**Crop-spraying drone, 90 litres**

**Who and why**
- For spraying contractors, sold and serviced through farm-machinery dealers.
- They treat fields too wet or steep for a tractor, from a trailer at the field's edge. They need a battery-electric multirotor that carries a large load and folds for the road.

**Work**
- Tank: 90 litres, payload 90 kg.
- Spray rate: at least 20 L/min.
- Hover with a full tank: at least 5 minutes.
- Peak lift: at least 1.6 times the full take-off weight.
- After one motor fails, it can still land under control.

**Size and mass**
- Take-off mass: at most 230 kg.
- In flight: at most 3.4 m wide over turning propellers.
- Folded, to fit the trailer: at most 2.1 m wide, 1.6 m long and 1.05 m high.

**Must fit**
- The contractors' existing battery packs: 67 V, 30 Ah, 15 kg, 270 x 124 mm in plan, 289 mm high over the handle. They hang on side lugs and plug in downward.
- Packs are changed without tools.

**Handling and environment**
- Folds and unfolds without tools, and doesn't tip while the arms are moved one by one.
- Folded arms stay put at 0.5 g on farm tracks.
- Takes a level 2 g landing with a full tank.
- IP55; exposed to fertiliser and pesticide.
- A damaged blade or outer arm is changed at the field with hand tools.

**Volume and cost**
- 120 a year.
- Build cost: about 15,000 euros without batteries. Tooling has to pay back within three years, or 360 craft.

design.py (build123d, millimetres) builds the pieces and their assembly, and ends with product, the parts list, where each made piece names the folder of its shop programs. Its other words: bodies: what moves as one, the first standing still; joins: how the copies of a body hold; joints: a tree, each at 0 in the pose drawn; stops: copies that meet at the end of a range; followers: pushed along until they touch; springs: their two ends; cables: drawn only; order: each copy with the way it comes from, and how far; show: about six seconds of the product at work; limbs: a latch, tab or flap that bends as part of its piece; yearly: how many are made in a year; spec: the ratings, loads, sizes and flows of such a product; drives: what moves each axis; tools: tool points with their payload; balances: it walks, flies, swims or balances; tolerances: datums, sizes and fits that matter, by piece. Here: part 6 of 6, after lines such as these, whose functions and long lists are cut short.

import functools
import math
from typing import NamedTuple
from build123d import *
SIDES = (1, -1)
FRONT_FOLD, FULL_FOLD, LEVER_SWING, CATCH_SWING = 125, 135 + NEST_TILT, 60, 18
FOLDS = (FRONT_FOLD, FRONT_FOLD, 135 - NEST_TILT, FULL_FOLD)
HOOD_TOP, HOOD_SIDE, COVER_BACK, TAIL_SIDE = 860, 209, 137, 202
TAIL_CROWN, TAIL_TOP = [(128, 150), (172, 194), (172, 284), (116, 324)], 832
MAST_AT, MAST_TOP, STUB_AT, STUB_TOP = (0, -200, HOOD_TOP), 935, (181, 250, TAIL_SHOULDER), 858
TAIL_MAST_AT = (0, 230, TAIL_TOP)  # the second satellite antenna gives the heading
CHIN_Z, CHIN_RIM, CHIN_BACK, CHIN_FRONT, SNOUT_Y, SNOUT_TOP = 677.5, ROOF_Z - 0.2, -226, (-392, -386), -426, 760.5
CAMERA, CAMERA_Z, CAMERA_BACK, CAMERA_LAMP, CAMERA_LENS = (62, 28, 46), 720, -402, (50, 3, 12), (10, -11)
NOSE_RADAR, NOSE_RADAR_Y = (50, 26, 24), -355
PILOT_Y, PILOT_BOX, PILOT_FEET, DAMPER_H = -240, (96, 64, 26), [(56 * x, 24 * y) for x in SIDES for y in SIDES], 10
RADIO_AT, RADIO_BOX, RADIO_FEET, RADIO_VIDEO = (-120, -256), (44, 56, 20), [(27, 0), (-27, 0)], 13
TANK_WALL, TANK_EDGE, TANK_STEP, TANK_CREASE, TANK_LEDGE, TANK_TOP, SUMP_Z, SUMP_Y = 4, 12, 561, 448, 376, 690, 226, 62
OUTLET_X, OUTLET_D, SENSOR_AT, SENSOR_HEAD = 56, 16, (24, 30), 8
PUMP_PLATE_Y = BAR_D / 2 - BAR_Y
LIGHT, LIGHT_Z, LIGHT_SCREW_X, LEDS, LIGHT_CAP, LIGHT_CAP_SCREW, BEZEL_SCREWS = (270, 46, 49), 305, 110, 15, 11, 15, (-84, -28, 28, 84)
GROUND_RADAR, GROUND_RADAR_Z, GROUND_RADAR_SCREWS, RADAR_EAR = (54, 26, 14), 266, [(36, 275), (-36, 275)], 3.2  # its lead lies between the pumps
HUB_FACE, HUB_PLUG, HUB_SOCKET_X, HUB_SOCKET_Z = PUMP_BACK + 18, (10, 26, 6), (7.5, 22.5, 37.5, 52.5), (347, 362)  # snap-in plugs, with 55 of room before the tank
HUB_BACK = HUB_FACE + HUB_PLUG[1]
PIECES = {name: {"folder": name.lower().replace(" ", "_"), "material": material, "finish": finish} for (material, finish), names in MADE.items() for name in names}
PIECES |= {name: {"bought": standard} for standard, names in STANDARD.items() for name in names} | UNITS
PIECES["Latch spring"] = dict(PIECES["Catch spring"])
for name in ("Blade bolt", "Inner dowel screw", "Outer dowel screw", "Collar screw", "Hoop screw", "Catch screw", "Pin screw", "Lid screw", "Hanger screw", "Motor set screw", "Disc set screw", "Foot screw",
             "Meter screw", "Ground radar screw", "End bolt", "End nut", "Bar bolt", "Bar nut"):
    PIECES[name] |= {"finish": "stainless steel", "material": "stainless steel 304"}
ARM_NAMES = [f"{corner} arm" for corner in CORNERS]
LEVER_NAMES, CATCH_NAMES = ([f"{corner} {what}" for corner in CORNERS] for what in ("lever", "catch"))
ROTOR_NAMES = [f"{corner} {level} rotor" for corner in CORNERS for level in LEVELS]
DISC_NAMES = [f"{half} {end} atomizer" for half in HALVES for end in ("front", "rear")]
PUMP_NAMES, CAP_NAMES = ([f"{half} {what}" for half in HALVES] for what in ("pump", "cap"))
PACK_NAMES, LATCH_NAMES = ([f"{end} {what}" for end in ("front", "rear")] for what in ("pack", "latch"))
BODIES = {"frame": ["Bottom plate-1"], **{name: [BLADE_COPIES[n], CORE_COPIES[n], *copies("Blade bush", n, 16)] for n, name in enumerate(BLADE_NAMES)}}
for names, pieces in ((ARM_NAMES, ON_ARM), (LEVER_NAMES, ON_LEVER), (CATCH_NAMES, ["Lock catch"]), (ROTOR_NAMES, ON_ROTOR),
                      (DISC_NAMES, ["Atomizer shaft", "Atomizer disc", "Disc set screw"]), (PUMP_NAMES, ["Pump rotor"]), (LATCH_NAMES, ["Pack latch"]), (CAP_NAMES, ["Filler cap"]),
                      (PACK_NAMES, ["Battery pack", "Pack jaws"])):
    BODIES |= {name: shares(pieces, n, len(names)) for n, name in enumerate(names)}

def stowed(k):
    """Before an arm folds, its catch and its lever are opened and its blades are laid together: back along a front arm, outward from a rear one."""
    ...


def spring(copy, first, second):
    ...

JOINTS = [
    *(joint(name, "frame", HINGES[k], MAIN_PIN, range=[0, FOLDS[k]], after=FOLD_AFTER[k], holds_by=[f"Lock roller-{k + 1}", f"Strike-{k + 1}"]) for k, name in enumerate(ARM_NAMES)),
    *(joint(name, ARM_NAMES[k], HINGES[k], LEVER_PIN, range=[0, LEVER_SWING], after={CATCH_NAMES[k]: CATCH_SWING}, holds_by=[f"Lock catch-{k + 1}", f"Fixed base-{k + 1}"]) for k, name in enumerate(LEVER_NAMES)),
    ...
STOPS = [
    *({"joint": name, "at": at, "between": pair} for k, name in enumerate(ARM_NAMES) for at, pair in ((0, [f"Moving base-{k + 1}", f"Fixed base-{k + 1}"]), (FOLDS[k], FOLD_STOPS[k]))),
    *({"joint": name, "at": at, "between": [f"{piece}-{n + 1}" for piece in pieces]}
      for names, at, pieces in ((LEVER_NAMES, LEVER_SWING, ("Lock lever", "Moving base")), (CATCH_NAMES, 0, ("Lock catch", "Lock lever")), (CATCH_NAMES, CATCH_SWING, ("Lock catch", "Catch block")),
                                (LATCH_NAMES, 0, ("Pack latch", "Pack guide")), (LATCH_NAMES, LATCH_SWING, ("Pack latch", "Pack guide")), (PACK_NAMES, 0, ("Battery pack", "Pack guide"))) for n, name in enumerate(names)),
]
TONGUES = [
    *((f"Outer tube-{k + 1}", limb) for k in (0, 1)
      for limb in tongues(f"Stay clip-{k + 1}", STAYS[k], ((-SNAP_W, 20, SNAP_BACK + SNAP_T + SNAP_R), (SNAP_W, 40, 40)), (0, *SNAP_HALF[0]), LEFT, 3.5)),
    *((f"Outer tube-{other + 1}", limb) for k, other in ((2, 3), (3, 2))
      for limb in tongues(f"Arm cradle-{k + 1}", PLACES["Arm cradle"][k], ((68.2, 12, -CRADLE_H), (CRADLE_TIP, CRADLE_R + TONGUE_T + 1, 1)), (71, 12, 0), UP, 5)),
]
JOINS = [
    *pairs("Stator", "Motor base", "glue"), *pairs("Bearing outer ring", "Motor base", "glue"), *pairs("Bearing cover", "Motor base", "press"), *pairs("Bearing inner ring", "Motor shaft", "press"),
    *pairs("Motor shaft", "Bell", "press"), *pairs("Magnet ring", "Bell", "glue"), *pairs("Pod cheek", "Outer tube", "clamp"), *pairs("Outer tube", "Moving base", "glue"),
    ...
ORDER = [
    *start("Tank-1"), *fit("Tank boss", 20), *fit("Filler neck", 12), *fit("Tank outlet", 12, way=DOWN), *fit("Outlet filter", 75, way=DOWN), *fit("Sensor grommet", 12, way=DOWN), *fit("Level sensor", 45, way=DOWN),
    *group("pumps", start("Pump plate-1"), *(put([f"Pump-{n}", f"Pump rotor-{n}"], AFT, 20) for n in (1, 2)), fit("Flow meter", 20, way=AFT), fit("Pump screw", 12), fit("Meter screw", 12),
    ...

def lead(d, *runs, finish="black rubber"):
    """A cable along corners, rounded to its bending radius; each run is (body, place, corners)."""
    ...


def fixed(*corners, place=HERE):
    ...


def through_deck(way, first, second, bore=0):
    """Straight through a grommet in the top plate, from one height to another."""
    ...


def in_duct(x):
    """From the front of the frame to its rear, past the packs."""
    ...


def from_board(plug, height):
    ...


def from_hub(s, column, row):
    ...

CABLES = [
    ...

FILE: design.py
    lead(3, fixed(*from_board("camera", 778), *through_deck("camera", 778, 714), (2, -335, CAMERA_Z), (2, CAMERA_BACK, CAMERA_Z))),
    lead(3, fixed((-2, CAMERA_BACK, CAMERA_Z), (-2, -345, CAMERA_Z), *through_deck("video", 714, 769), (RADIO_AT[0] + RADIO_VIDEO, -305, 765), (RADIO_AT[0] + RADIO_VIDEO, RADIO_AT[1] - 32, 765))),
    lead(3, fixed(*from_board("nose radar", 784), *through_deck("nose radar", 784, 702), (0, NOSE_RADAR_Y, 702), (0, NOSE_RADAR_Y, CHIN_Z + 8))),
    lead(3, fixed(*from_board("tail radar", 780), (132, -290, 780), (132, -200, 780), *through_deck("tail radar down", 780, 740), *in_duct(166), *through_deck("tail radar up", 738, 773), (20, 255, 773), (20, 284, 773))),
    lead(3, fixed((0, MAST_AT[1], HOOD_TOP - 14), (0, MAST_AT[1], 812), (30, -290, 812), (30, -290, 776), (30, PILOT_Y - 36, 776))),
    lead(3, fixed((0, TAIL_MAST_AT[1], TAIL_TOP - 14), (0, TAIL_MAST_AT[1], 794), *through_deck("antennas up", 794, 738, 2), *in_duct(-157)[::-1], *through_deck("antennas down", 738, 798, 2), (-75, -225, 798),
                  (-30, -288, 798), (-30, -288, 776), (-30, PILOT_Y - 36, 776))),
    *(lead(3, fixed((RADIO_AT[0] + 10 * s, RADIO_AT[1] + 32, 765), (RADIO_AT[0] + 10 * s, -200, 765), *through_deck("antennas down", 765, 738, n), *in_duct(2 * s - 163),
                    *through_deck("antennas up", 738, 782, n), (s * STUB_AT[0], STUB_AT[1], 782), (s * STUB_AT[0], STUB_AT[1], STUB_AT[2] - 10))) for n, s in enumerate(SIDES)),
    lead(3, fixed(*from_hub(1, 0, 0), (HUB_SOCKET_X[0], -140, 207), (*SENSOR_AT, 207), (*SENSOR_AT, SUMP_Z - SENSOR_HEAD))),
    lead(3, fixed(*from_hub(-1, 0, 0), (0, HUB_BACK + 15, GROUND_RADAR_Z), (0, PUMP_PLATE_Y, GROUND_RADAR_Z))),
    lead(4, fixed(*from_hub(-1, 2, 0), (-131, HUB_BACK + 15, LIGHT_Z), (-131, PUMP_PLATE_Y, LIGHT_Z))),
]

AT_WORK = dict.fromkeys([*ROTOR_NAMES, *DISC_NAMES, *PUMP_NAMES], 1440)
product = {
    "name": "Coaxial eight-rotor spraying drone",
    "yearly": 120,
    "pieces": PIECES,
    "bodies": BODIES,
    "joins": JOINS,
    "joints": JOINTS,
    "stops": STOPS,
    "limbs": [limb for _, limb in TONGUES],
    "followers": [{"joint": limb["name"], "between": [limb["name"], tube], "toward": -1} for tube, limb in TONGUES],
    "springs": [*(spring(f"Catch spring-{k + 1}", CATCH_NAMES[k], LEVER_NAMES[k]) for k in range(4)), *(spring(f"Latch spring-{n + 1}", name, "frame") for n, name in enumerate(LATCH_NAMES))],
    "drives": [*({"joint": name, "by": [f"Stator-{j + 1}", f"Magnet ring-{j + 1}"], "rated": 17, "peak": 32, "speed": 18900} for j, name in enumerate(ROTOR_NAMES)),
               *({"joint": name, "by": [f"Atomizer motor-{n + 1}", f"Atomizer shaft-{n + 1}"], "rated": 0.23, "peak": 0.3, "speed": 96000} for n, name in enumerate(DISC_NAMES)),
               *({"joint": name, "by": [f"Pump-{n + 1}", f"Pump rotor-{n + 1}"], "rated": 0.3, "peak": 0.35, "speed": 24000} for n, name in enumerate(PUMP_NAMES))],
    "tools": [{"on": "Tank-1", "at": [0, 0, TANK_CREASE], "payload_kg": 90}],
    "balances": True,
    "cables": CABLES,
    "order": ORDER,
    "tolerances": {"together": [["Arm root", "Bottom plate"], ["Arm root", "Top plate"]]},  # the bare frame is bolted up, reamed for its dowels and marked as a set
    "show": [{"move": AT_WORK, "seconds": 3, "steady": True},
             {"move": dict.fromkeys(CATCH_NAMES, CATCH_SWING), "seconds": 0.3},
             {"move": {name: value + AT_WORK.get(name, 0) for k in range(4) for name, value in stowed(k).items()}, "seconds": 1.2},
             {"move": {ARM_NAMES[k]: FOLDS[k] for k in (0, 1, 3)}, "seconds": 1.4},
             {"move": {ARM_NAMES[2]: FOLDS[2]}, "seconds": 1.1}],
    "spec": {"grams": 101000, "volts": 67, "ip": 55},
}
